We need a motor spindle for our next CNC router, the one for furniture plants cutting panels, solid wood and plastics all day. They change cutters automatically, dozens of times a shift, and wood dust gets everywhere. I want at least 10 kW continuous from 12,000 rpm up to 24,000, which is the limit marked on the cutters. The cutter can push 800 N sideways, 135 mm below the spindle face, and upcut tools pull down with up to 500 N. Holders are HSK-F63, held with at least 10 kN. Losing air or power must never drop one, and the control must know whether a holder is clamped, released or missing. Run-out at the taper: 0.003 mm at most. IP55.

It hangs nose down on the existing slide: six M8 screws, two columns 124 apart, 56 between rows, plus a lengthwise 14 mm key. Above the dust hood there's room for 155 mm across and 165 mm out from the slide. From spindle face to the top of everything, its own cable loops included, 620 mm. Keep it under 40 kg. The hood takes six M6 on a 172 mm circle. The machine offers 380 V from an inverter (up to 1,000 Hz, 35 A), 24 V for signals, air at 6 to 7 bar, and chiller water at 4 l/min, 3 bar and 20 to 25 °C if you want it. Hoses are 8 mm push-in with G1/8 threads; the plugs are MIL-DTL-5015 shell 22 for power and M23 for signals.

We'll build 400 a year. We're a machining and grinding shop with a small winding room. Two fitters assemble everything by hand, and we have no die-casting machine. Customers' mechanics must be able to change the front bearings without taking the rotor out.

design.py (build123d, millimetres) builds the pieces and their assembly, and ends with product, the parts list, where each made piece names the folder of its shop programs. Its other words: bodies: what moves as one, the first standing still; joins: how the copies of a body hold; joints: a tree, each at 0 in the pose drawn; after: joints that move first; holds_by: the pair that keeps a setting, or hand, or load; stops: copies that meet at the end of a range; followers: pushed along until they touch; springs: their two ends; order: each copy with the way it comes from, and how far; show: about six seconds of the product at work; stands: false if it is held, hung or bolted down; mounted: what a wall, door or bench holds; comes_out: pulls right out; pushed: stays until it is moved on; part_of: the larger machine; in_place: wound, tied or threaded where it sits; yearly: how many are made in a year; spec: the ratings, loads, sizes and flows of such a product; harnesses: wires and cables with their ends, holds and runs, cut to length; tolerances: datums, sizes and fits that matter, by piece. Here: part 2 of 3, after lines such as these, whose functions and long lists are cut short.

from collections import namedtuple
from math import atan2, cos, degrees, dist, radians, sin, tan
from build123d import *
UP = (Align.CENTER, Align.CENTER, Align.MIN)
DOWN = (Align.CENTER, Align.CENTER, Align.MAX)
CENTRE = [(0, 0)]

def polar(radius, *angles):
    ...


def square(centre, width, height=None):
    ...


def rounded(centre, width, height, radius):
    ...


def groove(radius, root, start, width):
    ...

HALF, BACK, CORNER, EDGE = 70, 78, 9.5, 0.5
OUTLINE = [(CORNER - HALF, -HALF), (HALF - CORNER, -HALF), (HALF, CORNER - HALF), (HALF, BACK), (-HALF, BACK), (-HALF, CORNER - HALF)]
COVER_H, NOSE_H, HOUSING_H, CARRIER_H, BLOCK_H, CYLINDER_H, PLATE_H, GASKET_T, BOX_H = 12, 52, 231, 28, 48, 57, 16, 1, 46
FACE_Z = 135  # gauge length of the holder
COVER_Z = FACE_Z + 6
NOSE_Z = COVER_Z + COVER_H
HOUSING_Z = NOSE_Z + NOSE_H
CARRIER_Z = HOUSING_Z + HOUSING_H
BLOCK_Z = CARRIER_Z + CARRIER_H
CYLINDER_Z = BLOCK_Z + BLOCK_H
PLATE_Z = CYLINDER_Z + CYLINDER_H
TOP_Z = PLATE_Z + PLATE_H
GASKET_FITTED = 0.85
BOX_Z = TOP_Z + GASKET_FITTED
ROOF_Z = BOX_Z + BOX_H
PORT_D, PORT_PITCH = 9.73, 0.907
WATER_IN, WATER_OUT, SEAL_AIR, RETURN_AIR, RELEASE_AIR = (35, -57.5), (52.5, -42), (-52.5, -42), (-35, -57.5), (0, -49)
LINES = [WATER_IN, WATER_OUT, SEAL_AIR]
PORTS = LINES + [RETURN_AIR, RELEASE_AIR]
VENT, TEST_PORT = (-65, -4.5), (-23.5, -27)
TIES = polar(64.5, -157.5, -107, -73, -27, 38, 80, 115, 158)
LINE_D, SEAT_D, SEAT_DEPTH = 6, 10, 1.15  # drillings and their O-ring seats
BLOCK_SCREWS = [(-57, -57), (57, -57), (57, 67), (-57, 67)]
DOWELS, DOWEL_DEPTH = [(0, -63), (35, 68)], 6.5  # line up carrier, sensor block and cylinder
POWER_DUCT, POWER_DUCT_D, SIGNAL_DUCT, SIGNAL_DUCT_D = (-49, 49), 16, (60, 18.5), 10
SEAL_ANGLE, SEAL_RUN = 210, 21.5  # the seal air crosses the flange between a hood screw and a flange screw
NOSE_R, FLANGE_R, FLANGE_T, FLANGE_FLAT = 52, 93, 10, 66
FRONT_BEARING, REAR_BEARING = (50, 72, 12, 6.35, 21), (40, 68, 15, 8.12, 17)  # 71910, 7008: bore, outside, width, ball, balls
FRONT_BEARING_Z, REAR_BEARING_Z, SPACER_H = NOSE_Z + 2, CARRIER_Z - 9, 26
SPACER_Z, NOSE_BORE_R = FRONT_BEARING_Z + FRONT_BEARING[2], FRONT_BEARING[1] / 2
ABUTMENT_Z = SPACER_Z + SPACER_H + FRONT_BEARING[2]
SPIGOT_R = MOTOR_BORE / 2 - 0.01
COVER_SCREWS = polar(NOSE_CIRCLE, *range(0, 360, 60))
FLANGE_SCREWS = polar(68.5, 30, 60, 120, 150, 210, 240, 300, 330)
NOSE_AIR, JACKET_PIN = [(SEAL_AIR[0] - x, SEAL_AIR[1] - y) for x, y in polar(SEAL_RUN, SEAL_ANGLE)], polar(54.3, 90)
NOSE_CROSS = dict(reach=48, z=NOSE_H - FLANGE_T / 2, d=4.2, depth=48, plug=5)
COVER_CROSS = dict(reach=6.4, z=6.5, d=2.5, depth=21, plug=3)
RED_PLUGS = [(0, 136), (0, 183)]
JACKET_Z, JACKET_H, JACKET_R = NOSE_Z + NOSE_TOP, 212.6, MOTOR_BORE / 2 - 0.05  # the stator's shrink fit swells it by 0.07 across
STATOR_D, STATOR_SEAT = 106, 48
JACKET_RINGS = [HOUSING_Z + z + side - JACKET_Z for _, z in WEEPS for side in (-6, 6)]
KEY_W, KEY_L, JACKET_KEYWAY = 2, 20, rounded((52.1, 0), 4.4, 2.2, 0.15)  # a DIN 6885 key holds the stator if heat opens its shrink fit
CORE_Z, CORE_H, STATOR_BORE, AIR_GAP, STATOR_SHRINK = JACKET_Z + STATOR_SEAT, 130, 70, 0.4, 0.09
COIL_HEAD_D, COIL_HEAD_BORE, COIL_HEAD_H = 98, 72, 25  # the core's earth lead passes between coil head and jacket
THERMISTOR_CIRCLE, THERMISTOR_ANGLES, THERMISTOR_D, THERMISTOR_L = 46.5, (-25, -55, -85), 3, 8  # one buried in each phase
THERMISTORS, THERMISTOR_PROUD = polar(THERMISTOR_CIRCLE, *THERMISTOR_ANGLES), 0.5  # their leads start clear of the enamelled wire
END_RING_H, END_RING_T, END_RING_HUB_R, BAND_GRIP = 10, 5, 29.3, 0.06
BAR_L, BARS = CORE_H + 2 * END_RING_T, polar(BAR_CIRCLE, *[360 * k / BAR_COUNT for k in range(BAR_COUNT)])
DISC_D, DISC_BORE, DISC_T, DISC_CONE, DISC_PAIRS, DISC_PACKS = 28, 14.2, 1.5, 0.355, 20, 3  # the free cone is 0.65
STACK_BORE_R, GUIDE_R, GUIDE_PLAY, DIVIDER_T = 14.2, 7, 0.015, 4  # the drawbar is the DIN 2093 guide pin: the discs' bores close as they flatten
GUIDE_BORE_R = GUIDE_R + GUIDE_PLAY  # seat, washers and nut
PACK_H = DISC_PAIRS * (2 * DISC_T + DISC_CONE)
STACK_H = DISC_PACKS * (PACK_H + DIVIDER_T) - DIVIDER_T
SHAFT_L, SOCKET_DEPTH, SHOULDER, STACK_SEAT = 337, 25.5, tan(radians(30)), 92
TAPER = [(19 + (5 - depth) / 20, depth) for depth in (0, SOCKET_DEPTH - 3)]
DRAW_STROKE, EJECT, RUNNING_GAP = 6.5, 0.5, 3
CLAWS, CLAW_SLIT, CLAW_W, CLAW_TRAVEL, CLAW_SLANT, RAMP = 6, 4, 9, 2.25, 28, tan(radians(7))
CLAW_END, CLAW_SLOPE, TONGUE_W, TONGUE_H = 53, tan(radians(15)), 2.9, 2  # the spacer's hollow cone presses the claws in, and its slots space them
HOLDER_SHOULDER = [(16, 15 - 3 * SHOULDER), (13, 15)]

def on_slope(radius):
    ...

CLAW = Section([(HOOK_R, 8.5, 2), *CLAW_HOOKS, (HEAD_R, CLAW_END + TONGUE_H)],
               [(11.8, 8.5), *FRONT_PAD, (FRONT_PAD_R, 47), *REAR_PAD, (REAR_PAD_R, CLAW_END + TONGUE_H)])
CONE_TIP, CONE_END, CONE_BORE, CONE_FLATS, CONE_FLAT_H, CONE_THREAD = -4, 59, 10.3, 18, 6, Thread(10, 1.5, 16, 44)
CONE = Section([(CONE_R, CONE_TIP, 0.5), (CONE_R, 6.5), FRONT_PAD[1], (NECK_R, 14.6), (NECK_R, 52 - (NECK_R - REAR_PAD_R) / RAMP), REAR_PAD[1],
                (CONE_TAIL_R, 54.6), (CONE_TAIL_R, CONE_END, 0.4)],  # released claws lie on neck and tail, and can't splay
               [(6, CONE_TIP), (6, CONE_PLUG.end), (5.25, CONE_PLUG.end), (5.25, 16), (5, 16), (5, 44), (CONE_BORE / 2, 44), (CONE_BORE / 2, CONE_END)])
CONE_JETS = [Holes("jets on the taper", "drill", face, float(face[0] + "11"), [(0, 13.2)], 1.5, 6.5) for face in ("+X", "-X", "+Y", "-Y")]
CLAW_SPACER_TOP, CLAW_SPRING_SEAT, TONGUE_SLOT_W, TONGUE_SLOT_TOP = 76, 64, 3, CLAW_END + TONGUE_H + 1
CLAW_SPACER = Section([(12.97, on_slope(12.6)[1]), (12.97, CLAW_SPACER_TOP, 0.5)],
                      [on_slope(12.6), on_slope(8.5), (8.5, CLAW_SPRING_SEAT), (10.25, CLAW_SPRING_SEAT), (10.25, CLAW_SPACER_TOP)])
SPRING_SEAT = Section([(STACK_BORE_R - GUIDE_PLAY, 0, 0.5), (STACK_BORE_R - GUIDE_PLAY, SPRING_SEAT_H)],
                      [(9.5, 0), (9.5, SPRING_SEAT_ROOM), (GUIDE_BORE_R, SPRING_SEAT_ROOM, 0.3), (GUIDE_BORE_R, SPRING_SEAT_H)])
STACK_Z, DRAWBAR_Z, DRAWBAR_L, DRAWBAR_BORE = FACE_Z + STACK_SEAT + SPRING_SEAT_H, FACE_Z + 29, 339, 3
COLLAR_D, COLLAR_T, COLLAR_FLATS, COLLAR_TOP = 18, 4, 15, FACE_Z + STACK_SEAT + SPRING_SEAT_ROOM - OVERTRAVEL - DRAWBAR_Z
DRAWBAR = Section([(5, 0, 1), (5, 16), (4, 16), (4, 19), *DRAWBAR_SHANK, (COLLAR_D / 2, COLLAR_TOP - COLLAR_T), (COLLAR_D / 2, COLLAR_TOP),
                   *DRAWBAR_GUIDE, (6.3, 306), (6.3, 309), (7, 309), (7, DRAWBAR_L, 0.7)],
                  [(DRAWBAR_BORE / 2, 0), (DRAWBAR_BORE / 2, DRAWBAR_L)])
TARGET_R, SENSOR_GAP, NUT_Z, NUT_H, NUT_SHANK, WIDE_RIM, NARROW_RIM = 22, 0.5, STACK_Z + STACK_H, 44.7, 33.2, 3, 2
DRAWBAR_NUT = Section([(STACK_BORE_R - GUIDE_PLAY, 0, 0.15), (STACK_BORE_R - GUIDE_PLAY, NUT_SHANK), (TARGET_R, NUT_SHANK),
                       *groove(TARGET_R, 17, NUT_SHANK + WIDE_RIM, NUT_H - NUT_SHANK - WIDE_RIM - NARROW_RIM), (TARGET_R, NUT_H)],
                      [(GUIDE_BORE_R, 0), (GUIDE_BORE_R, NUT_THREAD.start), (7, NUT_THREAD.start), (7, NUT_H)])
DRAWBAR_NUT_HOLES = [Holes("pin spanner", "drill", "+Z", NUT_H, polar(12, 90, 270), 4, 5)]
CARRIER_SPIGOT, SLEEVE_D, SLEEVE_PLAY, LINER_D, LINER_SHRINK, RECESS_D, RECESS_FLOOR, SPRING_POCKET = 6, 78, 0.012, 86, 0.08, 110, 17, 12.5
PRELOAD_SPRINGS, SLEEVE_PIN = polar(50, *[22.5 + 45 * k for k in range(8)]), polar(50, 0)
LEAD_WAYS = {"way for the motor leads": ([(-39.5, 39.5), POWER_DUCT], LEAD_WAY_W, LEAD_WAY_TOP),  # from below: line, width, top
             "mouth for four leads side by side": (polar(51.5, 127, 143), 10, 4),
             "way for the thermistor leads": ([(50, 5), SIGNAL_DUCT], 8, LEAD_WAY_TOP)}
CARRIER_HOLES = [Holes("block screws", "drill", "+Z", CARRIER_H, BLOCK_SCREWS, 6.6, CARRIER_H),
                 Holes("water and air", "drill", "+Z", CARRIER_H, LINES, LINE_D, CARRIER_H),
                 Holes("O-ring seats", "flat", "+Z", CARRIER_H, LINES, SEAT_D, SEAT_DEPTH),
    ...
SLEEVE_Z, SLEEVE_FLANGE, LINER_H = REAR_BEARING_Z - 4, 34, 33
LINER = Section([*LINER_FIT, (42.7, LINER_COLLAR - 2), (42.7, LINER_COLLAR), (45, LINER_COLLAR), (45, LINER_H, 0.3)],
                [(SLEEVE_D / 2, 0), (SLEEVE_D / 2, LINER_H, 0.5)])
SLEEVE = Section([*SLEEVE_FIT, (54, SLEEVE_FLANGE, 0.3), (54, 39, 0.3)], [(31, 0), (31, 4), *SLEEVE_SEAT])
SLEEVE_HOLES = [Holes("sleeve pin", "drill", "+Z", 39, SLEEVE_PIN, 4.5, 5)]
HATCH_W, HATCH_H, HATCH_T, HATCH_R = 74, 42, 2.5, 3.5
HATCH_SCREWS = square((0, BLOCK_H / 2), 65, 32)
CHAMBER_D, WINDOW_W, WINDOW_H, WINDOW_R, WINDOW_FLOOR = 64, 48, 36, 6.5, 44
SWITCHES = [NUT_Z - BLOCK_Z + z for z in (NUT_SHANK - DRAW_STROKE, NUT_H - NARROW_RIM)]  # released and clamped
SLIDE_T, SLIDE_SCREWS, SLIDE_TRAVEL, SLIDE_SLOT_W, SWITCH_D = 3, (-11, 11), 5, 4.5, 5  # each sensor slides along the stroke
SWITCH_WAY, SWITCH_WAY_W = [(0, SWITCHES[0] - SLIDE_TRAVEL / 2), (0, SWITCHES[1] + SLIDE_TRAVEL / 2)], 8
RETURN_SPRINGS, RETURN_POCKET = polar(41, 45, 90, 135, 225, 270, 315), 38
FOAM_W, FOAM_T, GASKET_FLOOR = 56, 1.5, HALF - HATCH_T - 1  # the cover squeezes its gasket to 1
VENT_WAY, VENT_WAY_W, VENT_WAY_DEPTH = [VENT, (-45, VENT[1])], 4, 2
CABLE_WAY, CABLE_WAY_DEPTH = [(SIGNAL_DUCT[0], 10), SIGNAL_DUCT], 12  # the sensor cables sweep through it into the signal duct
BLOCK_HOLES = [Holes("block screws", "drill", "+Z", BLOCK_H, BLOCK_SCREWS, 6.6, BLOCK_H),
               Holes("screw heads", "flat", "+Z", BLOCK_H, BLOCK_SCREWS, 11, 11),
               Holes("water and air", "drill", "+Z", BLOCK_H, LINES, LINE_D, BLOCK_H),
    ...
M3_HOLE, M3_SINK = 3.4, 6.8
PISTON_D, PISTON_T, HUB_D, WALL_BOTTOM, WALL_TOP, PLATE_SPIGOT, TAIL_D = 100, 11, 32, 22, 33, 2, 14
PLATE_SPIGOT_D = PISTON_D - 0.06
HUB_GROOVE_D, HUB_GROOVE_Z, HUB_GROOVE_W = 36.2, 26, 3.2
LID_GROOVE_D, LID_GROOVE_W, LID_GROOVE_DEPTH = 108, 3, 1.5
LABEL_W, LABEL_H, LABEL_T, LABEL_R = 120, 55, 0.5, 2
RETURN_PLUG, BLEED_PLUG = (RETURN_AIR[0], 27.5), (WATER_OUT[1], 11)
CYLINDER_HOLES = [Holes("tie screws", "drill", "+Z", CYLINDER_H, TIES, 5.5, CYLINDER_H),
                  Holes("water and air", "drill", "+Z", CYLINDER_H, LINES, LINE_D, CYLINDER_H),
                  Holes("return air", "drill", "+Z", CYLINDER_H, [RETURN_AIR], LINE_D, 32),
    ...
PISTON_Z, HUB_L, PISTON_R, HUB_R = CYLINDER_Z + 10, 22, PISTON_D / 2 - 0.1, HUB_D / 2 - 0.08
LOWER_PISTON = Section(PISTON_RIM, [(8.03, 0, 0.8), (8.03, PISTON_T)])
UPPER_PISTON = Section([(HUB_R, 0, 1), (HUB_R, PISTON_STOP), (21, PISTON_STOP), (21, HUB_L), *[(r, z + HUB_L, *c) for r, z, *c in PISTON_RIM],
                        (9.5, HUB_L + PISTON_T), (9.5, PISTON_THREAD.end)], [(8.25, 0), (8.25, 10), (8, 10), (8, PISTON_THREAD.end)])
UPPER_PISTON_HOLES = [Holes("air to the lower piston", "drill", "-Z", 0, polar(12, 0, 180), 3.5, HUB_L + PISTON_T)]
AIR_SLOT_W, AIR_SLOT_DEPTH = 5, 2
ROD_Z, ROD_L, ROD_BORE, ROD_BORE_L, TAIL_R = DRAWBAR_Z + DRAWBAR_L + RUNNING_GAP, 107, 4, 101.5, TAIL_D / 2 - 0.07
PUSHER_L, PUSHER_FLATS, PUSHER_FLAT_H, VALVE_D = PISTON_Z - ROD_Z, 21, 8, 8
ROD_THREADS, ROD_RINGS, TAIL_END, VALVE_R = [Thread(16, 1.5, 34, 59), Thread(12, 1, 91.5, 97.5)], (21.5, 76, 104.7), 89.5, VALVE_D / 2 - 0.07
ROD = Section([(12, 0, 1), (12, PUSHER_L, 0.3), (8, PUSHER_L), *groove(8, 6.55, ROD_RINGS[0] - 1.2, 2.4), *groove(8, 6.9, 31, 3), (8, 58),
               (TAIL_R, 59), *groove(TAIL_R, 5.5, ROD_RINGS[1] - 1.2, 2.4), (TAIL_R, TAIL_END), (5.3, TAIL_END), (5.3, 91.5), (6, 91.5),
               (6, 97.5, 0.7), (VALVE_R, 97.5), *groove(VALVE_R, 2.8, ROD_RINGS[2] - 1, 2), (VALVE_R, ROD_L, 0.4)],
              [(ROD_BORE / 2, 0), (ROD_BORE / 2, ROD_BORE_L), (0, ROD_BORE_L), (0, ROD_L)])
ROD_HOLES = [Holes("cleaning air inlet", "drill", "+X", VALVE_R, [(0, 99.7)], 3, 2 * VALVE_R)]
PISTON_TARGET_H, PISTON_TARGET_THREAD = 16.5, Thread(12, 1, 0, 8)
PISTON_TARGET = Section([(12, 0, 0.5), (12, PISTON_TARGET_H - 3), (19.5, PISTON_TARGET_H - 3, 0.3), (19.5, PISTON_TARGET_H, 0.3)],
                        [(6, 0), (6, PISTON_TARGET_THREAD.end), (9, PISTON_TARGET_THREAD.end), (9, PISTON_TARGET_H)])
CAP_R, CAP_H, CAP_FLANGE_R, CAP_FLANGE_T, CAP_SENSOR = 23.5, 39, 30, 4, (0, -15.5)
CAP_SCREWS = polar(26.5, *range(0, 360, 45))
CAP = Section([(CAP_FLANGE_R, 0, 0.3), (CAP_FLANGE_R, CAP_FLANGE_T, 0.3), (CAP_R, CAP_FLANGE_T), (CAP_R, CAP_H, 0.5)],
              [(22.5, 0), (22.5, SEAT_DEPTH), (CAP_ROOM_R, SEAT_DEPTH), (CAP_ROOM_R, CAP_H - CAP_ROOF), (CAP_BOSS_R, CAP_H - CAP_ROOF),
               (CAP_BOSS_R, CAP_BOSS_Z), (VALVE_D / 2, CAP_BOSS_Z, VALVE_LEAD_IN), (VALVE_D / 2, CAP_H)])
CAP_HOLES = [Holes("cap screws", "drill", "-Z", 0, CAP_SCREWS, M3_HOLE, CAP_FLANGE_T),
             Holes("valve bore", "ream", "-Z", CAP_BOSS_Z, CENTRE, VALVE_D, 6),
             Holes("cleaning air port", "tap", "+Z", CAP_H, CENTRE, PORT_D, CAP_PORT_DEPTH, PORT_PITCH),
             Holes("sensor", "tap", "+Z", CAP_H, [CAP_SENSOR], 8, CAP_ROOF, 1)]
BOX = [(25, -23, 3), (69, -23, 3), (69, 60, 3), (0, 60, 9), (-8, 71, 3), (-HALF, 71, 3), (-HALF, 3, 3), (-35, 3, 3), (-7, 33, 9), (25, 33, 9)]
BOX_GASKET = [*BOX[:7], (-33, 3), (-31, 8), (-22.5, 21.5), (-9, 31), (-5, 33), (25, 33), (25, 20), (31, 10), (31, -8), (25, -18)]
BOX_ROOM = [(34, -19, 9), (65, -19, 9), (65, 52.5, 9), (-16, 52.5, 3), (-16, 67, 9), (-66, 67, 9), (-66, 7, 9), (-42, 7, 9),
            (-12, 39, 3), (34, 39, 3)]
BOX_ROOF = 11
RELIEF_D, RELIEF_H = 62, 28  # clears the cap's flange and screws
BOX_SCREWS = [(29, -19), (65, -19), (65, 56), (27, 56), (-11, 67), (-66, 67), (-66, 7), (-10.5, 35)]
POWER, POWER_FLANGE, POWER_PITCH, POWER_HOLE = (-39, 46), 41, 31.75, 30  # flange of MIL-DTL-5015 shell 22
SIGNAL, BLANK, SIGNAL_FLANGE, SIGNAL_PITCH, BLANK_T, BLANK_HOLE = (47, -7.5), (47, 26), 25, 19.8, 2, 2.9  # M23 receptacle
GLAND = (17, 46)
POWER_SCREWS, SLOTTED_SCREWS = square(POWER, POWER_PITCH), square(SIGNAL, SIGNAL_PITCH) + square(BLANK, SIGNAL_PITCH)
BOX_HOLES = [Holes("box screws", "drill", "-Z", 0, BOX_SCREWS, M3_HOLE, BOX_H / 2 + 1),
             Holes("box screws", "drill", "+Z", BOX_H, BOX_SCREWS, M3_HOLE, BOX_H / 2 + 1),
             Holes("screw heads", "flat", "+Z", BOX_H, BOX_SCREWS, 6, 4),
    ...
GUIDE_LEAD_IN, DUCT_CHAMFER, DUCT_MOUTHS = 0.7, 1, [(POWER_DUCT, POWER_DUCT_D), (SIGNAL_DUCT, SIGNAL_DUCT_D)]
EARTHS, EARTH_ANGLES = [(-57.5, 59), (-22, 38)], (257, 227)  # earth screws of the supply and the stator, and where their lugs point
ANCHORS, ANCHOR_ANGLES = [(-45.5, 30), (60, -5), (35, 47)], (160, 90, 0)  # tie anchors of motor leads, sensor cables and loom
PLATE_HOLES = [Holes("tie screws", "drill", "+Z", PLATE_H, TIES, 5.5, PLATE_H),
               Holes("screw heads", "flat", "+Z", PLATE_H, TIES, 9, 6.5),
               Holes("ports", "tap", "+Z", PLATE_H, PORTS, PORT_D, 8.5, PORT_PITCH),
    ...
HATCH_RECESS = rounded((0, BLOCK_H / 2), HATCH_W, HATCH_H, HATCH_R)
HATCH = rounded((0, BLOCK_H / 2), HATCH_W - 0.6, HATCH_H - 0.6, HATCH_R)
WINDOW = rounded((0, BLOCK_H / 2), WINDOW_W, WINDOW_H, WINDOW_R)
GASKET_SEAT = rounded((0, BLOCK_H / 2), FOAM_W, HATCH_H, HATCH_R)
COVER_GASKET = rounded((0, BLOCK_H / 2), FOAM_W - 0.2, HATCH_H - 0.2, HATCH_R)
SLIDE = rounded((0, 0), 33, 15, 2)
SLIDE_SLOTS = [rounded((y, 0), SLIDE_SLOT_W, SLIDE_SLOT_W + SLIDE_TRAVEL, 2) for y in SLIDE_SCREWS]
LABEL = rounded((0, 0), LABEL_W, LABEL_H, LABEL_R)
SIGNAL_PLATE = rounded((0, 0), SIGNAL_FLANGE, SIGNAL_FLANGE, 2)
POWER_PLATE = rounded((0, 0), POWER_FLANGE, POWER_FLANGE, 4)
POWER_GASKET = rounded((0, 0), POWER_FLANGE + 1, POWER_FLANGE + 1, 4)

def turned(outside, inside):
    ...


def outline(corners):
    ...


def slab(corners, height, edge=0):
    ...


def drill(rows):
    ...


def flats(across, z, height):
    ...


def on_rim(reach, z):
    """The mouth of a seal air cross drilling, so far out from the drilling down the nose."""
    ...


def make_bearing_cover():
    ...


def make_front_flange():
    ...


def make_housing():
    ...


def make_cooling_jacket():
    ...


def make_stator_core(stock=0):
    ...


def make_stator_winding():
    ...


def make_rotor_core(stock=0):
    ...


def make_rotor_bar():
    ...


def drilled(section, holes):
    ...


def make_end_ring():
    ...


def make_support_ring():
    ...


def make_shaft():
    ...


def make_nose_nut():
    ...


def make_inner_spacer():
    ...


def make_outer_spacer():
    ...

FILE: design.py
def make_drawbar():
    with BuildPart() as drawbar:
        add(turned(*DRAWBAR))
        flats(COLLAR_FLATS, COLLAR_TOP - COLLAR_T, COLLAR_T)
    return drawbar.part


def make_spring_seat():
    return turned(*SPRING_SEAT)


def make_drawbar_nut():
    return drilled(DRAWBAR_NUT, DRAWBAR_NUT_HOLES)


def make_clamping_cone():
    with BuildPart() as cone:
        add(turned(*CONE))
        flats(CONE_FLATS, CONE_TIP, CONE_FLAT_H)
        drill(CONE_JETS)
    return cone.part


CLAW_FLANK = CLAW_SLIT + CLAW_W / 2 / tan(radians(180 / CLAWS))
CLAW_SECTOR = [(CLAW_SLIT, 0), (CLAW_FLANK, -CLAW_W / 2), (20, -CLAW_W / 2), (20, CLAW_W / 2), (CLAW_FLANK, CLAW_W / 2)]


def beside_tongue():
    with BuildPart() as room:
        add(turned([on_slope(17), (17, TONGUE_SLOT_TOP)], [on_slope(6), (6, TONGUE_SLOT_TOP)]))
        Box(40, TONGUE_W, TONGUE_SLOT_TOP, align=UP, mode=Mode.SUBTRACT)
    return room.part


def make_claw():
    with BuildPart() as claw:
        add(turned(*CLAW))
        extrude(outline(CLAW_SECTOR), TONGUE_SLOT_TOP, mode=Mode.INTERSECT)
        add(beside_tongue(), mode=Mode.SUBTRACT)
    return claw.part


def make_claw_spacer():
    with BuildPart() as spacer:
        add(turned(*CLAW_SPACER))
        with PolarLocations(10, CLAWS):
            Box(8, TONGUE_SLOT_W, TONGUE_SLOT_TOP, align=UP, mode=Mode.SUBTRACT)
    return spacer.part


def make_bearing_carrier():
    with BuildPart() as carrier:
        add(slab(OUTLINE, CARRIER_H, EDGE))
        Cylinder(SPIGOT_R, CARRIER_SPIGOT, align=DOWN)
        chamfer(carrier.edges().sort_by(Axis.Z)[0], EDGE)
        Hole(LINER_D / 2)
        with Locations((0, 0, RECESS_FLOOR)):
            Cylinder(RECESS_D / 2, CARRIER_H, align=UP, mode=Mode.SUBTRACT)
        for way, width, top in LEAD_WAYS.values():
            with BuildSketch(Plane.XY.offset(top)):
                SlotArc(Edge.make_line(*way), width)
            extrude(amount=-CARRIER_H, dir=(0, 0, 1), mode=Mode.SUBTRACT)
        drill(CARRIER_HOLES)
    return carrier.part


def make_carrier_liner():
    return turned(*LINER)


def make_bearing_sleeve():
    return drilled(SLEEVE, SLEEVE_HOLES)


def make_sensor_block():
    with BuildPart() as block:
        add(slab(OUTLINE, BLOCK_H, EDGE))
        Hole(CHAMBER_D / 2)
        for corners, floor in ((HATCH_RECESS, HALF - HATCH_T), (GASKET_SEAT, GASKET_FLOOR), (WINDOW, WINDOW_FLOOR)):
            with BuildSketch(Plane.YZ.offset(floor)):
                add(outline(corners))
            extrude(amount=HALF, mode=Mode.SUBTRACT)
        for way, width, depth in ((VENT_WAY, VENT_WAY_W, VENT_WAY_DEPTH), (CABLE_WAY, SIGNAL_DUCT_D, CABLE_WAY_DEPTH)):
            with BuildSketch(Plane.XY.offset(BLOCK_H)):
                SlotArc(Edge.make_line(*way), width)
            extrude(amount=-depth, dir=(0, 0, 1), mode=Mode.SUBTRACT)
        with BuildSketch(Plane.YZ):
            SlotArc(Edge.make_line(*SWITCH_WAY), SWITCH_WAY_W)
        extrude(amount=HALF, dir=(1, 0, 0), mode=Mode.SUBTRACT)
        drill(BLOCK_HOLES)
    return block.part


def make_sensor_slide():
    with BuildPart() as slide:
        add(slab(SLIDE, SLIDE_T))
        add([slab(slot, SLIDE_T) for slot in SLIDE_SLOTS], mode=Mode.SUBTRACT)
        Hole(SWITCH_D / 2)
    return slide.part


def make_side_cover():
    with BuildPart() as cover:
        add(slab(HATCH, HATCH_T))
        with Locations((0, 0, HATCH_T)), Locations(*HATCH_SCREWS):
            CounterSinkHole(M3_HOLE / 2, M3_SINK / 2, counter_sink_angle=90)
    return cover.part


def make_cover_gasket():
    with BuildPart() as gasket:
        add(slab(COVER_GASKET, FOAM_T))
        add(slab(WINDOW, FOAM_T), mode=Mode.SUBTRACT)
    return gasket.part


def make_cylinder():
    with BuildPart() as cylinder:
        add(slab(OUTLINE, CYLINDER_H, EDGE))
        add(turned([(2 * HALF, 0), (2 * HALF, CYLINDER_H)],
                   [(PISTON_D / 2, 0, EDGE), (PISTON_D / 2, WALL_BOTTOM), (HUB_D / 2, WALL_BOTTOM),
                    *groove(HUB_D / 2, HUB_GROOVE_D / 2, HUB_GROOVE_Z, HUB_GROOVE_W),
                    (HUB_D / 2, WALL_TOP, EDGE), (PISTON_D / 2, WALL_TOP), (PISTON_D / 2, CYLINDER_H, EDGE)]), mode=Mode.INTERSECT)
        with BuildSketch(Plane.XY.offset(CYLINDER_H)):
            Circle((LID_GROOVE_D + LID_GROOVE_W) / 2)
            Circle((LID_GROOVE_D - LID_GROOVE_W) / 2, mode=Mode.SUBTRACT)
        extrude(amount=-LID_GROOVE_DEPTH, mode=Mode.SUBTRACT)
        drill(CYLINDER_HOLES)
    return cylinder.part


def make_rating_plate():
    return slab(LABEL, LABEL_T)


def make_lower_piston():
    return turned(*LOWER_PISTON)


def make_upper_piston():
    with BuildPart() as piston:
        add(drilled(UPPER_PISTON, UPPER_PISTON_HOLES))
        Box(2 * HUB_D, AIR_SLOT_W, AIR_SLOT_DEPTH, align=UP, mode=Mode.SUBTRACT)
    return piston.part


def make_piston_rod():
    with BuildPart() as rod:
        add(drilled(ROD, ROD_HOLES))
        flats(PUSHER_FLATS, 0, PUSHER_FLAT_H)
    return rod.part


def make_piston_target():
    with BuildPart() as target:
        add(turned(*PISTON_TARGET))
        flats(PUSHER_FLATS, 0, PUSHER_FLAT_H)
    return target.part


def make_port_plate():
    with BuildPart() as plate:
        add(slab(OUTLINE, PLATE_H, EDGE))
        Cylinder(PLATE_SPIGOT_D / 2, PLATE_SPIGOT, align=DOWN)
        drill(PLATE_HOLES)
        with Locations((0, 0, -PLATE_SPIGOT)):
            Cone(TAIL_D / 2 + GUIDE_LEAD_IN, TAIL_D / 2, GUIDE_LEAD_IN, align=UP, mode=Mode.SUBTRACT)
        for place, d in DUCT_MOUTHS:
            with Locations((*place, PLATE_H)):
                Cone(d / 2, d / 2 + DUCT_CHAMFER, DUCT_CHAMFER, align=DOWN, mode=Mode.SUBTRACT)
    return plate.part


def make_cap():
    return drilled(CAP, CAP_HOLES)

def make_terminal_box():
    with BuildPart() as box:
        add(slab(BOX, BOX_H))
        chamfer(box.edges().group_by(Axis.Z)[-1], EDGE)
        extrude(outline(BOX_ROOM), BOX_H - BOX_ROOF, dir=(0, 0, 1), mode=Mode.SUBTRACT)
        Cylinder(RELIEF_D / 2, RELIEF_H, align=UP, mode=Mode.SUBTRACT)
        drill(BOX_HOLES)
    return box.part


def make_box_gasket():
    with BuildPart() as gasket:
        with BuildSketch():
            add(outline(BOX_GASKET))
            add(outline(BOX_ROOM), mode=Mode.SUBTRACT)
            with Locations(*BOX_SCREWS):
                Circle(M3_HOLE / 2, mode=Mode.SUBTRACT)
        extrude(amount=GASKET_T)
    return gasket.part


def make_receptacle_gasket():
    with BuildPart() as gasket:
        add(slab(POWER_GASKET, GASKET_T))
        Hole(POWER_HOLE / 2)
        with GridLocations(POWER_PITCH, POWER_PITCH, 2, 2):
            Hole(M3_HOLE / 2)
    return gasket.part


def make_blanking_plate():
    with BuildPart() as plate:
        add(slab(SIGNAL_PLATE, BLANK_T))
        with GridLocations(SIGNAL_PITCH, SIGNAL_PITCH, 2, 2):
            Hole(BLANK_HOLE / 2)
    return plate.part


# Bought parts
HEADS = {3: (5.5, 2.5), 4: (7, 3), 5: (8.5, 4), 6: (10, 5)}  # ISO 4762: head and key
SENSOR_L, FITTING_H, POWER_FLANGE_T = 30, 17, 3.5
POWER_INSERT_Z, SIGNAL_INSERT_Z, CUP_L = -10, -5, 4  # backs of the inserts, and their solder cups
LUG_W, LUG_T, LUG_REACH, LUG_BARREL_D, LUG_BARREL_L = 9.5, 1.7, 18, 5.5, 8
ANCHOR_W, ANCHOR_H, ANCHOR_T, ANCHOR_REACH = 8, 5.5, 1.5, 9


def hexagon(flats, z, height):
    with BuildPart() as prism:
        with BuildSketch(Plane.XY.offset(z)):
            RegularPolygon(flats / 2, 6, major_radius=False)
        extrude(amount=height)
    return prism.part


def make_cap_screw(d, length):
    head, key = HEADS[d]
    with BuildPart() as screw:
        add(turned([(d / 2, -length, 0.12 * d), (d / 2, 0), (head / 2, 0), (head / 2, d, 0.1 * d)], [(0, -length), (0, d)]))
        add(hexagon(key, 0.45 * d, d), mode=Mode.SUBTRACT)
    return screw.part


def make_countersunk_screw():
    with BuildPart() as screw:
        add(turned([(1.5, -6, 0.4), (1.5, -1.85), (3.35, 0)], [(0, -6), (0, 0)]))
        add(hexagon(2, 0, -1.5), mode=Mode.SUBTRACT)
    return screw.part


def make_slotted_screw():
    with BuildPart() as screw:
        add(turned([(1.25, -8, 0.3), (1.25, 0), (2.25, 0), (2.25, 1.8, 0.3)], [(0, -8), (0, 1.8)]))
        with Locations((0, 0, 1)):
            Box(5, 0.7, 1, align=UP, mode=Mode.SUBTRACT)
    return screw.part


def make_set_screw(d, length, key, socket):
    with BuildPart() as screw:
        add(turned([(d / 2, -length, 0.12 * d), (d / 2, 0)], [(0, -length), (0, 0)]))
        add(hexagon(key, 0, -socket), mode=Mode.SUBTRACT)
    return screw.part


def make_tube(outside, bore, length):
    # Washers and pins; coil springs too, as the room that they take when fitted
    return turned([(outside / 2, 0), (outside / 2, length)], [(bore / 2, 0), (bore / 2, length)])


def make_o_ring(bore, cord):
    with BuildPart() as ring:
        Torus((bore + cord) / 2, cord / 2)
    return ring.part


def make_disc_stack():
    # The loose discs and washers as one piece
    outside, inside = [], []
    for pack in range(DISC_PACKS):
        for pair in range(DISC_PAIRS):
            z, lift = pack * (PACK_H + DIVIDER_T) + pair * PACK_H / DISC_PAIRS, DISC_CONE * (pair % 2)
            top = z + PACK_H / DISC_PAIRS
            outside += [(DISC_D / 2, z + lift), (DISC_D / 2, z + lift + 2 * DISC_T)]
            inside += [(DISC_BORE / 2, z + DISC_CONE - lift), (DISC_BORE / 2, z + DISC_CONE - lift + 2 * DISC_T)]
            if pair < DISC_PAIRS - 1:  # neighbours touch at one rim and gape at the other
                (outside if lift else inside).pop()
                (inside if lift else outside).append(((DISC_D + DISC_BORE) / 4, top))
        if pack < DISC_PACKS - 1:
            outside += [(STACK_BORE_R - GUIDE_PLAY, top), (STACK_BORE_R - GUIDE_PLAY, top + DIVIDER_T)]
            inside += [(GUIDE_BORE_R, top), (GUIDE_BORE_R, top + DIVIDER_T)]
    return turned(outside, inside)


def make_outer_ring(bore, outside, width, ball, balls):
    mean = (bore + outside) / 4
    with BuildPart() as ring:  # a high shoulder at the back, relieved at the front, and a gap seal on each side
        add(turned([(outside / 2, 0, 0.6), (outside / 2, width, 0.6)],
                   [(mean + 0.2 * ball, 0), (mean + 0.2 * ball, width / 2), (mean + 0.47 * ball, width / 2), (mean + 0.47 * ball, width)]))
        with Locations((0, 0, width / 2)):
            Torus(mean, 0.52 * ball, mode=Mode.SUBTRACT)
        with Locations((0, 0, 0.4), (0, 0, width - 1.2)):
            add(make_tube(2 * mean + ball, 2 * mean - 0.5 * ball, 0.8))
    return ring.part


def make_inner_ring(bore, outside, width, ball, balls):
    mean = (bore + outside) / 4
    with BuildPart() as ring:
        add(turned([(mean - 0.3 * ball, 0), (mean - 0.3 * ball, width)], [(bore / 2, 0, 0.6), (bore / 2, width, 0.6)]))
        with Locations((0, 0, 0.15 * width)):
            add(make_tube(2 * mean + 0.24 * ball, 2 * mean - 0.24 * ball, 0.7 * width))  # cage and balls turn with the inner ring
        with Locations((0, 0, width / 2)), PolarLocations(mean, balls):
            Sphere(ball / 2)
    return ring.part


def make_lock_nut(d, outside):
    with BuildPart() as nut:
        add(turned([(outside / 2, 0, 3), (outside / 2, 14)], [(d / 2, 0), (d / 2, 14)]))
        with PolarLocations(outside / 2, 3, 60):
            Box(5, 6, 14, align=UP, mode=Mode.SUBTRACT)
        with PolarLocations(outside / 2, 3), Locations(Pos(0, 0, 8) * Rot(0, 90, 0)):
            Cylinder(3, 2, mode=Mode.SUBTRACT)  # locking screws, a little sunk
    return nut.part


def make_fitting():
    with BuildPart() as fitting:
        add(hexagon(13, 0, 5))
        add(make_tube(14.2, 9, 5), mode=Mode.INTERSECT)
        add(turned([(PORT_D / 2, -6, 0.5), (PORT_D / 2, 0), (6.4, 0), (6.4, 14, 0.5), (5, 14), (5, 15), (6.3, 15), (6.3, FITTING_H, 0.6)],
                   [(3, -6), (3, 0), (4.1, 0), (4.1, FITTING_H, 0.3)]))
    return fitting.part


def make_breather():
    with BuildPart() as breather:
        add(turned([(2.5, -4, 0.5), (2.5, 0), (3.5, 0), (3.5, 4, 1)], [(1.25, -4), (1.25, 4)]))
        add(hexagon(3, 2, 2), mode=Mode.SUBTRACT)
    return breather.part


def make_red_plug():
    return turned([(2.6, -5), (3.15, -3), (2.95, -3), (3.15, -1), (2.95, -1), (2.95, 0), (4.6, 0), (4.6, 1, 0.5)], [(0, -5), (0, -4), (2, -4), (2, 1)])


def make_sensor(d):
    return turned([(d / 2, 0, 0.4), (d / 2, SENSOR_L, 0.5)], [(0, 0), (0, SENSOR_L)])


def make_sensor_nut(d, across, height):
    with BuildPart() as nut:
        add(hexagon(across, 0, height))
        Hole(d / 2)
    return nut.part


def make_gland():
    with BuildPart() as gland:
        add(turned([(6, -12, 0.7), (6, 5), (6.8, 5), (6.8, 18)], [(0, -6), (0, 18)]))
        fillet(gland.edges().filter_by(GeomType.CIRCLE).sort_by(Axis.Z)[-1], 3.5)
        add([hexagon(14, 0, 3.5), hexagon(14, 5, 7)])
        Hole(2)
    return gland.part


def crests(radius, pitch, start, turns):
    # The turns of a coupling thread as rings
    return [(radius - 0.6 * pitch * (k % 2), start + k * pitch / 2) for k in range(2 * turns + 1)]


def make_power_receptacle():
    with BuildPart() as shell:
        add(slab(POWER_PLATE, POWER_FLANGE_T))
        Hole(14)
        with GridLocations(POWER_PITCH, POWER_PITCH, 2, 2):
            Hole(M3_HOLE / 2)
        add(turned([(14.5, -10), (14.5, 1), (16.5, 1), (16.5, 8), *crests(17.45, 1.41, 8.5, 11), (17.45, 25, 0.5)],  # 1 3/8-18 UNEF
                   [(13, -10), (13, 9), (15.8, 9), (15.8, 25)]))
    return shell.part


def make_signal_receptacle():
    with BuildPart() as shell:
        add(make_blanking_plate())
        Hole(9)
        add(turned([(9.8, -5), (9.8, 1), (11, 1), (11, 7), (10.2, 7), (10.2, 8.6), (11.5, 8.6), *crests(11.5, 1, 15, 5), (11.5, 21, 0.5)],  # M23 x 1
                   [(8.5, -5), (8.5, 11), (10.2, 11), (10.2, 21)]))
        with Locations(Pos(0, -11.5, 11) * Plane.XZ.location):  # the screw that locks the insert
            Cylinder(1.8, 1.6)
            Box(0.5, 4, 1, align=UP, mode=Mode.SUBTRACT)
    return shell.part


def make_insert(d, bottom, top, pins, pin_d, pin_l, empty=()):
    """The insulator of a receptacle, with its pins above and their solder cups below."""
    with BuildPart() as insert:
        with Locations((0, 0, bottom - CUP_L)), Locations(*pins):
            Cylinder(pin_d / 2, top - bottom + CUP_L + pin_l, align=UP)
        fillet(insert.edges().group_by(Axis.Z)[-1], 0.4 * pin_d)
        with Locations((0, 0, bottom)):
            Cylinder(d / 2, top - bottom, align=UP)
        for cavity in empty:  # shut from behind by a sealing plug
            with Locations((*cavity, top)):
                Cylinder(pin_d / 2, (top - bottom) / 2, align=DOWN, mode=Mode.SUBTRACT)
    return insert.part


def make_earth_lug():
    with BuildPart() as lug:
        with BuildSketch():
            Circle(LUG_W / 2)
            Rectangle(LUG_REACH, LUG_BARREL_D, align=(Align.MIN, Align.CENTER))
            Circle(2.65, mode=Mode.SUBTRACT)
        extrude(amount=LUG_T)
        with BuildSketch(Plane.YZ.offset(LUG_REACH - LUG_BARREL_L)):  # the barrel as crimped
            with Locations((0, LUG_BARREL_D / 2)):
                RegularPolygon(LUG_BARREL_D / 2, 6, major_radius=False)
        extrude(amount=LUG_BARREL_L)
    return lug.part


def make_tie_anchor():
    with BuildPart() as anchor:
        add(slab(rounded((ANCHOR_REACH / 2, 0), ANCHOR_REACH + ANCHOR_W, ANCHOR_W, 1), ANCHOR_T))
        add(slab(rounded((ANCHOR_REACH, 0), ANCHOR_W, ANCHOR_W, 1), ANCHOR_H))
        Hole(M3_HOLE / 2)
        with Locations((ANCHOR_REACH, 0, ANCHOR_T)), PolarLocations(0, 2, angular_range=180):  # the tie passes either way
            Box(ANCHOR_W, 4.4, 2.5, align=UP, mode=Mode.SUBTRACT)
    return anchor.part


def make_tool_holder():
    # HSK-F63 collet chuck from its contact face, without collet and cutter
    return turned([(24, 8 - FACE_Z), (24, -26), (31.5, -26, 1), (31.5, -22), (27.5, -19.8), (27.5, -16.2), (31.5, -14),
                   (31.5, 0, 0.5), TAPER[0], (18, 25, 0.5)],
                  [(12.5, 8 - FACE_Z), (12.5, -60), (0, -60), (0, -10), (13, -10), (13, 1), (16, 3), *HOLDER_SHOULDER, (13, 25)])


def make_collet_nut():
    return turned([(28.5, 0, 2), (28.5, 28, 4)], [(12.5, 0), (12.5, 8), (24, 8), (24, 28)])


POWER_PINS = dict(zip("ABCDEFG", polar(8, *range(240, -120, -60)) + CENTRE))
SIGNAL_PINS, EMPTY_CAVITIES = dict(zip("2345678", polar(6.3, *range(30, 310, 40)))), polar(6.3, 310, 350) + polar(2.3, 90, 210, 330)
LUG_PLACES = [Pos(*p, TOP_Z) * Rot(0, 0, a) for p, a in zip(EARTHS, EARTH_ANGLES)]
ANCHOR_PLACES = [Pos(*p, TOP_Z) * Rot(0, 0, a) for p, a in zip(ANCHORS, ANCHOR_ANGLES)]
FLIP = Rot(180, 0, 0)
CAP_SENSOR_Z, RETURN_SPRING_Z = ROD_Z + TAIL_END + PISTON_TARGET_H + SENSOR_GAP, CYLINDER_Z - RETURN_POCKET
PRELOAD_SPRING_Z = CARRIER_Z + RECESS_FLOOR - SPRING_POCKET
LINE_RINGS = [(*NOSE_AIR[0], NOSE_Z), (*SEAL_AIR, HOUSING_Z), *[(*p, z) for z in (CARRIER_Z, BLOCK_Z, CYLINDER_Z, PLATE_Z) for p in LINES], (*RETURN_AIR, PLATE_Z)]
COIL_TOP = CORE_Z + CORE_H + COIL_HEAD_H

if __name__ == "__main__":
    front = [Pos(0, 0, SPACER_Z) * FLIP, Pos(0, 0, ABUTMENT_Z) * FLIP]  # in tandem, back to back with the rear pair
    rear = [Pos(0, 0, REAR_BEARING_Z), Pos(0, 0, REAR_BEARING_Z + 15)]  # in tandem
    core_ends = [Pos(0, 0, CORE_Z) * FLIP, Pos(0, 0, CORE_Z + CORE_H)]
    front_outer, front_inner = make_outer_ring(*FRONT_BEARING), make_inner_ring(*FRONT_BEARING)
    rear_outer, rear_inner = make_outer_ring(*REAR_BEARING), make_inner_ring(*REAR_BEARING)
    bar, end_ring, support_ring, claw = make_rotor_bar(), make_end_ring(), make_support_ring(), make_claw()
    fitting, plug = make_fitting(), make_set_screw(5, 5, 2.5, 2)
    slides = [Pos(WINDOW_FLOOR, 0, BLOCK_Z + z) * Plane.YZ.location for z in SWITCHES]
    pin, small_screw = make_tube(4, 0, 12), make_cap_screw(3, 10)
    assembly = Compound(children=[
        Pos(0, 0, HOUSING_Z) * make_housing(),  # Housing-1
        Pos(0, 0, JACKET_Z) * make_cooling_jacket(),  # Cooling jacket-1
        *[Pos(0, 0, JACKET_Z + z) * make_o_ring(115, 3) for z in JACKET_RINGS],  # Jacket O-ring
        Pos(0, 0, CORE_Z) * make_stator_core(),  # Stator core-1
        Pos(0, 0, CORE_Z) * make_stator_winding(),  # Stator winding-1
        Pos(STATOR_D / 2, 0, CORE_Z + 5) * slab(square((0, 0), KEY_W), KEY_L),  # Stator key-1
        *[Pos(*p, COIL_TOP + THERMISTOR_PROUD - THERMISTOR_L) * make_tube(THERMISTOR_D, 0, THERMISTOR_L) for p in THERMISTORS],  # Thermistor
        Pos(0, 0, NOSE_Z) * make_front_flange(),  # Front flange-1
        *[Pos(*p, HOUSING_Z - FLANGE_T) * FLIP * make_cap_screw(6, 25) for p in FLANGE_SCREWS],  # Flange screw
        Pos(*JACKET_PIN[0], JACKET_Z - 7) * pin,  # Dowel pin-1
        Pos(0, 0, COVER_Z) * make_bearing_cover(),  # Bearing cover-1
        *[Pos(*p, COVER_Z + 5.5) * FLIP * make_cap_screw(5, 16) for p in COVER_SCREWS],  # Cover screw
        on_rim(COVER_CROSS["reach"] - 1, COVER_Z + COVER_CROSS["z"]) * make_set_screw(3, 3, 1.5, 1.2),  # Cover plug-1
        on_rim(NOSE_CROSS["reach"] - 1, NOSE_Z + NOSE_CROSS["z"]) * plug,  # Screw plug-1
        Pos(0, 0, FACE_Z) * make_shaft(),  # Shaft-1
        Pos(0, 0, FACE_Z) * make_nose_nut(),  # Nose nut-1
        *[place * front_outer for place in front],  # Front bearing outer ring
        *[place * front_inner for place in front],  # Front bearing inner ring
        Pos(0, 0, SPACER_Z) * make_inner_spacer(),  # Inner spacer-1
        Pos(0, 0, SPACER_Z) * make_outer_spacer(),  # Outer spacer-1
        Pos(0, 0, CORE_Z) * make_rotor_core(),  # Rotor core-1
        *[Pos(*p, CORE_Z - END_RING_T) * bar for p in BARS],  # Rotor bar
        *[place * end_ring for place in core_ends],  # End ring
        *[place * support_ring for place in core_ends],  # Support ring
        Pos(0, 0, CARRIER_Z) * make_bearing_carrier(),  # Bearing carrier-1
        *[Pos(*p, PRELOAD_SPRING_Z) * make_tube(7.55, 4.95, SLEEVE_Z + SLEEVE_FLANGE - PRELOAD_SPRING_Z) for p in PRELOAD_SPRINGS],  # Preload spring
        Pos(*SLEEVE_PIN[0], CARRIER_Z + RECESS_FLOOR - 5) * pin,  # Dowel pin-2
        *[Pos(*p, z - 6) * pin for z in (BLOCK_Z, CYLINDER_Z) for p in DOWELS],  # Block dowel
        Pos(0, 0, SLEEVE_Z) * make_carrier_liner(),  # Carrier liner-1
        Pos(0, 0, SLEEVE_Z) * make_bearing_sleeve(),  # Bearing sleeve-1
        *[place * rear_outer for place in rear],  # Rear bearing outer ring
        *[place * rear_inner for place in rear],  # Rear bearing inner ring
        Pos(0, 0, REAR_BEARING_Z + 30) * make_lock_nut(40, 58),  # Rear lock nut-1
        Pos(0, 0, FACE_Z + 86) * make_o_ring(10, 3),  # Drawbar O-ring-1
        Pos(0, 0, FACE_Z + 82) * make_tube(20, 10.5, 2),  # Seat washer-1
        Pos(0, 0, FACE_Z + CLAW_SPRING_SEAT) * make_tube(20, 16, 18),  # Claw spring-1
        Pos(0, 0, FACE_Z) * make_claw_spacer(),  # Claw spacer-1
        *[Pos(0, 0, FACE_Z) * Rot(0, 0, 360 * k / CLAWS) * claw for k in range(CLAWS)],  # Claw
        Pos(0, 0, FACE_Z) * make_clamping_cone(),  # Clamping cone-1
        Pos(0, 0, DRAWBAR_Z - 10) * FLIP * make_set_screw(10, 10, 4, 10),  # Lock screw-1
        Pos(0, 0, FACE_Z + CONE_TIP + 0.5) * FLIP * make_set_screw(12, 8, 6, 4),  # Cone plug-1
        Pos(0, 0, DRAWBAR_Z) * make_drawbar(),  # Drawbar-1
        Pos(0, 0, FACE_Z + STACK_SEAT) * make_spring_seat(),  # Spring seat-1
        Pos(0, 0, STACK_Z) * make_disc_stack(),  # Disc spring stack-1
        Pos(0, 0, STACK_Z + STACK_H) * make_drawbar_nut(),  # Drawbar nut-1
        Pos(0, 0, BLOCK_Z) * make_sensor_block(),  # Sensor block-1
        *[Pos(*p, CYLINDER_Z - 11) * make_cap_screw(6, 80) for p in BLOCK_SCREWS],  # Block screw
        *[place * make_sensor_slide() for place in slides],  # Sensor slide
        *[place * Pos(y, 0, SLIDE_T) * make_tube(9, 4.3, 0.8) for place in slides for y in SLIDE_SCREWS],  # Slide washer
        *[place * Pos(y, 0, SLIDE_T + 0.8) * make_cap_screw(4, 12) for place in slides for y in SLIDE_SCREWS],  # Slide screw
        *[place * Pos(0, 0, TARGET_R + SENSOR_GAP - WINDOW_FLOOR) * make_sensor(SWITCH_D) for place in slides],  # Drawbar sensor
        *[place * Pos(0, 0, SLIDE_T) * make_sensor_nut(SWITCH_D, 8, 2.5) for place in slides],  # Drawbar sensor nut
        *[Pos(*p, RETURN_SPRING_Z) * make_tube(13.8, 10.2, PISTON_Z - RETURN_SPRING_Z) for p in RETURN_SPRINGS],  # Return spring
        Pos(GASKET_FLOOR, 0, BLOCK_Z) * Plane.YZ.location * make_cover_gasket(),  # Cover gasket-1
        Pos(HALF - HATCH_T, 0, BLOCK_Z) * Plane.YZ.location * make_side_cover(),  # Side cover-1
        *[Pos(HALF, y, BLOCK_Z + z) * Plane.YZ.location * make_countersunk_screw() for y, z in HATCH_SCREWS],  # Side screw
        Pos(0, 0, CYLINDER_Z) * make_cylinder(),  # Cylinder-1
        Pos(RETURN_PLUG[0], 0.5 - HALF, CYLINDER_Z + RETURN_PLUG[1]) * Plane.XZ.location * plug,  # Screw plug-2
        Pos(HALF - 0.5, BLEED_PLUG[0], CYLINDER_Z + BLEED_PLUG[1]) * Plane.YZ.location * plug,  # Screw plug-3
        Pos(0, -HALF, CYLINDER_Z + CYLINDER_H / 2) * Plane.XZ.location * make_rating_plate(),  # Rating plate-1
        Pos(0, 0, CYLINDER_Z + HUB_GROOVE_Z + HUB_GROOVE_W / 2) * make_o_ring(31.5, 2.5),  # Hub O-ring-1
        Pos(0, 0, ROD_Z) * make_piston_rod(),  # Piston rod-1
        Pos(0, 0, ROD_Z + ROD_RINGS[0]) * make_o_ring(13, 1.8),  # Rod O-ring-1
        Pos(0, 0, ROD_Z + ROD_RINGS[1]) * make_o_ring(11, 1.8),  # Tail O-ring-1
        Pos(0, 0, ROD_Z + ROD_RINGS[2]) * make_o_ring(5.5, 1.5),  # Valve O-ring-1
        Pos(0, 0, PISTON_Z) * make_lower_piston(),  # Lower piston-1
        Pos(0, 0, PISTON_Z + PISTON_T) * make_upper_piston(),  # Upper piston-1
        *[Pos(0, 0, PISTON_Z + PISTON_T / 2 + z) * make_o_ring(94.5, 3) for z in (0, PISTON_T + HUB_L)],  # Piston O-ring
        Pos(0, 0, PLATE_Z - LID_GROOVE_DEPTH / 2) * make_o_ring(106, 2),  # Lid O-ring-1
        *[Pos(x, y, z - SEAT_DEPTH / 2) * make_o_ring(7, 1.5) for x, y, z in LINE_RINGS],  # Line O-ring
        Pos(0, 0, PLATE_Z) * make_port_plate(),  # Port plate-1
        *[Pos(*p, TOP_Z - 6.5) * make_cap_screw(5, 80) for p in TIES],  # Tie screw
        Pos(*TEST_PORT, TOP_Z - 4) * plug,  # Screw plug-4
        Pos(*VENT, TOP_Z - 6) * make_breather(),  # Breather-1
        Pos(0, 0, ROD_Z + TAIL_END) * make_piston_target(),  # Piston target-1
        Pos(0, 0, TOP_Z + SEAT_DEPTH / 2) * make_o_ring(42, 1.5),  # Cap O-ring-1
        Pos(0, 0, TOP_Z) * make_cap(),  # Cap-1
        *[Pos(*p, TOP_Z + CAP_FLANGE_T) * small_screw for p in CAP_SCREWS],  # Cap screw
        Pos(*CAP_SENSOR, CAP_SENSOR_Z) * make_sensor(8),  # Sensor-1
        Pos(*CAP_SENSOR, TOP_Z + CAP_H) * make_sensor_nut(8, 13, 4),  # Sensor nut-1
        *[Pos(*p, TOP_Z) * fitting for p in PORTS],  # Push-in fitting
        Pos(0, 0, TOP_Z + CAP_H) * fitting,  # Push-in fitting-6
        *[place * make_earth_lug() for place in LUG_PLACES],  # Earth lug
        *[Pos(*p, TOP_Z + LUG_T) * make_tube(10, 5.3, 0.5) for p in EARTHS],  # Spring washer
        *[Pos(*p, TOP_Z + LUG_T + 0.5) * make_cap_screw(5, 10) for p in EARTHS],  # Earth screw
        *[place * make_tie_anchor() for place in ANCHOR_PLACES],  # Tie anchor
        *[Pos(*p, TOP_Z + ANCHOR_T) * make_cap_screw(3, 8) for p in ANCHORS],  # Anchor screw
        Pos(0, 0, TOP_Z) * make_box_gasket(),  # Box gasket-1
        Pos(0, 0, BOX_Z) * make_terminal_box(),  # Terminal box-1
        *[Pos(*p, ROOF_Z - 4) * make_cap_screw(3, 50) for p in BOX_SCREWS],  # Box screw
        Pos(*POWER, ROOF_Z) * make_receptacle_gasket(),  # Receptacle gasket-1
        Pos(*POWER, ROOF_Z + GASKET_FITTED) * make_power_receptacle(),  # Power receptacle-1
        Pos(*POWER, ROOF_Z + GASKET_FITTED) * make_insert(26, POWER_INSERT_Z, 9, POWER_PINS.values(), 3.6, 13),  # Power insert-1
        *[Pos(*p, ROOF_Z + GASKET_FITTED + POWER_FLANGE_T) * small_screw for p in POWER_SCREWS],  # Receptacle screw
        Pos(*SIGNAL, ROOF_Z) * make_signal_receptacle(),  # Signal receptacle-1
        Pos(*SIGNAL, ROOF_Z) * make_insert(17, SIGNAL_INSERT_Z, 11, SIGNAL_PINS.values(), 1, 7, EMPTY_CAVITIES),  # Signal insert-1
        *[Pos(*p, ROOF_Z - SEAT_DEPTH / 2) * make_o_ring(20, 1.5) for p in (SIGNAL, BLANK)],  # Receptacle O-ring
        Pos(*SIGNAL, ROOF_Z + 7.8) * make_o_ring(20, 1.5),  # Receptacle O-ring-3
        Pos(*BLANK, ROOF_Z) * make_blanking_plate(),  # Blanking plate-1
        *[Pos(*p, ROOF_Z + BLANK_T) * make_slotted_screw() for p in SLOTTED_SCREWS],  # Slotted screw
        Pos(*GLAND, ROOF_Z) * make_gland(),  # Cable gland-1
        *[Pos(x, -HALF, HOUSING_Z + z) * Plane.XZ.location * make_red_plug() for x, z in RED_PLUGS],  # Red plug
        Pos(0, 0, FACE_Z) * make_tool_holder(),  # Tool holder-1
        Pos(0, 0, 0) * make_collet_nut(),  # Collet nut-1
    ])


def copies(name, last, first=1):
    return [f"{name}-{k}" for k in range(first, last + 1)]


def threads(male, *rows):
    return [{"male": male, "d": d, "pitch": pitch, "from": [0, 0, start], "to": [0, 0, end]} for d, pitch, start, end in rows]


def made(name, material, finish, **more):
    return {name: {"folder": name.lower().replace(" ", "_"), "material": material, "finish": finish, **more}}


def bought(name, sold_as, material, finish, grams, **more):
    return {name: {"bought": sold_as, "material": material, "finish": finish, "grams": grams, **more}}


def fit(size, radius, z, position=0.015):
    return {"at": (0, radius, z), "size": size, "position": position, "ra": 0.8}


def level(place, radius, z):
    return {"at": (0, -radius, z), "place": place}


def held(*features):
    return {"general": "ISO 2768-fH", "features": list(features)}


def put(*names, way=(0, 0, 1), travel=100, **more):
    return {"put": list(names), "from": way, "travel": travel, **more}


ALUMINIUM, SHEET, CASE_STEEL, ALLOY_STEEL = "aluminium 6061-T6", "aluminium 5052-H32", "case-hardening steel 16MnCr5", "alloy steel 42CrMo4"
ABOVE, BELOW, RIGHT, FRONT, REAR, RIM = (0, 0, 1), (0, 0, -1), (1, 0, 0), (0, -1, 0), (0, 1, 0), (*polar(1, SEAL_ANGLE)[0], 0)
CLAW_WAYS = [(*polar(-cos(radians(CLAW_SLANT)), 360 * k / CLAWS)[0], -sin(radians(CLAW_SLANT))) for k in range(CLAWS)]
DRAWBAR_SET = ["Drawbar-1", "Drawbar nut-1", "Clamping cone-1", "Lock screw-1", "Cone plug-1"]
RELEASED = {**{f"Claw-{k}": [CLAW_TRAVEL * v for v in way] for k, way in enumerate(CLAW_WAYS, 1)}, **{name: [0, 0, -DRAW_STROKE + EJECT] for name in DRAWBAR_SET}}
FRONT_TYPE = "hybrid angular contact bearing 71910, 50 x 72 x 12, 15 deg, P4, ceramic balls, matched, sealed, greased, 32000 rpm"
REAR_TYPE = "hybrid angular contact bearing 7008, 40 x 68 x 15, 15 deg, P4, ceramic balls, matched, sealed, greased, 30000 rpm"
POWER_TYPE, SIGNAL_TYPE = "flange connector in MIL-DTL-5015 shell 22, special insert of 7 pins, 500 V 46 A", "flange connector M23, 12 ways, pins 2 to 8 fitted, 24 V 7 A"
HOLDER_TYPE = "collet chuck HSK-F63, 135 long, with nut"
SEALED = {"Cover plug-1": "Bearing cover-1", "Screw plug-1": "Front flange-1", "Screw plug-2": "Cylinder-1", "Screw plug-3": "Cylinder-1",
          "Screw plug-4": "Port plate-1", "Sensor-1": "Cap-1", "Cone plug-1": "Clamping cone-1"}


def around(radius, angle, z):
    return (*polar(radius, angle)[0], z)


def on_plate(x, y, height):
    return x, y, TOP_Z + height


def wire_end(on, by, at, out=ABOVE, **more):
    return {"on": on, "by": by, "at": at, "out": out, **more}


def cups(insert, centre, z, pins, names):
    """Solder cups of a receptacle; each joint gets a shrink sleeve."""
    places = {name: (centre[0] + pins[name][0], centre[1] + pins[name][1], z) for name in names}
    return wire_end(insert, "solder", [sum(values) / len(names) for values in zip(*places.values())], BELOW, pins=places)


def earth_lug(k, **more):
    barrel = LUG_PLACES[k - 1] * Pos(LUG_REACH, 0, LUG_BARREL_D / 2)
    return wire_end(f"Earth screw-{k}", "ring M5", tuple(barrel.position), around(1, EARTH_ANGLES[k - 1], 0),
                    drawn=f"Earth lug-{k}", after=f"Earth screw-{k}", **more)

def thermistor_lead(k, side):
    return wire_end(f"Thermistor-{k}", "lead", around(THERMISTOR_CIRCLE, THERMISTOR_ANGLES[k - 1] + side, COIL_TOP + THERMISTOR_PROUD))


def lace(k, outward):
    """Glass tape that binds a lead to the coil head beside a thermistor, before the stator is impregnated."""
    angle = THERMISTOR_ANGLES[k - 1] + LACE_ANGLE
    return {"by": "tape", "on": "Stator winding-1", "at": around(THERMISTOR_CIRCLE + outward, angle, COIL_TOP + 1), "along": around(1, angle + 90, 0)}


def tie(k, heading, bundle):
    over_bridge = ANCHOR_PLACES[k - 1] * Pos(ANCHOR_REACH, 0, ANCHOR_H + bundle / 2)
    return {"tie": f"Tie anchor-{k}", "at": tuple(over_bridge.position), "along": around(1, heading, 0), "after": WIRED_AFTER}
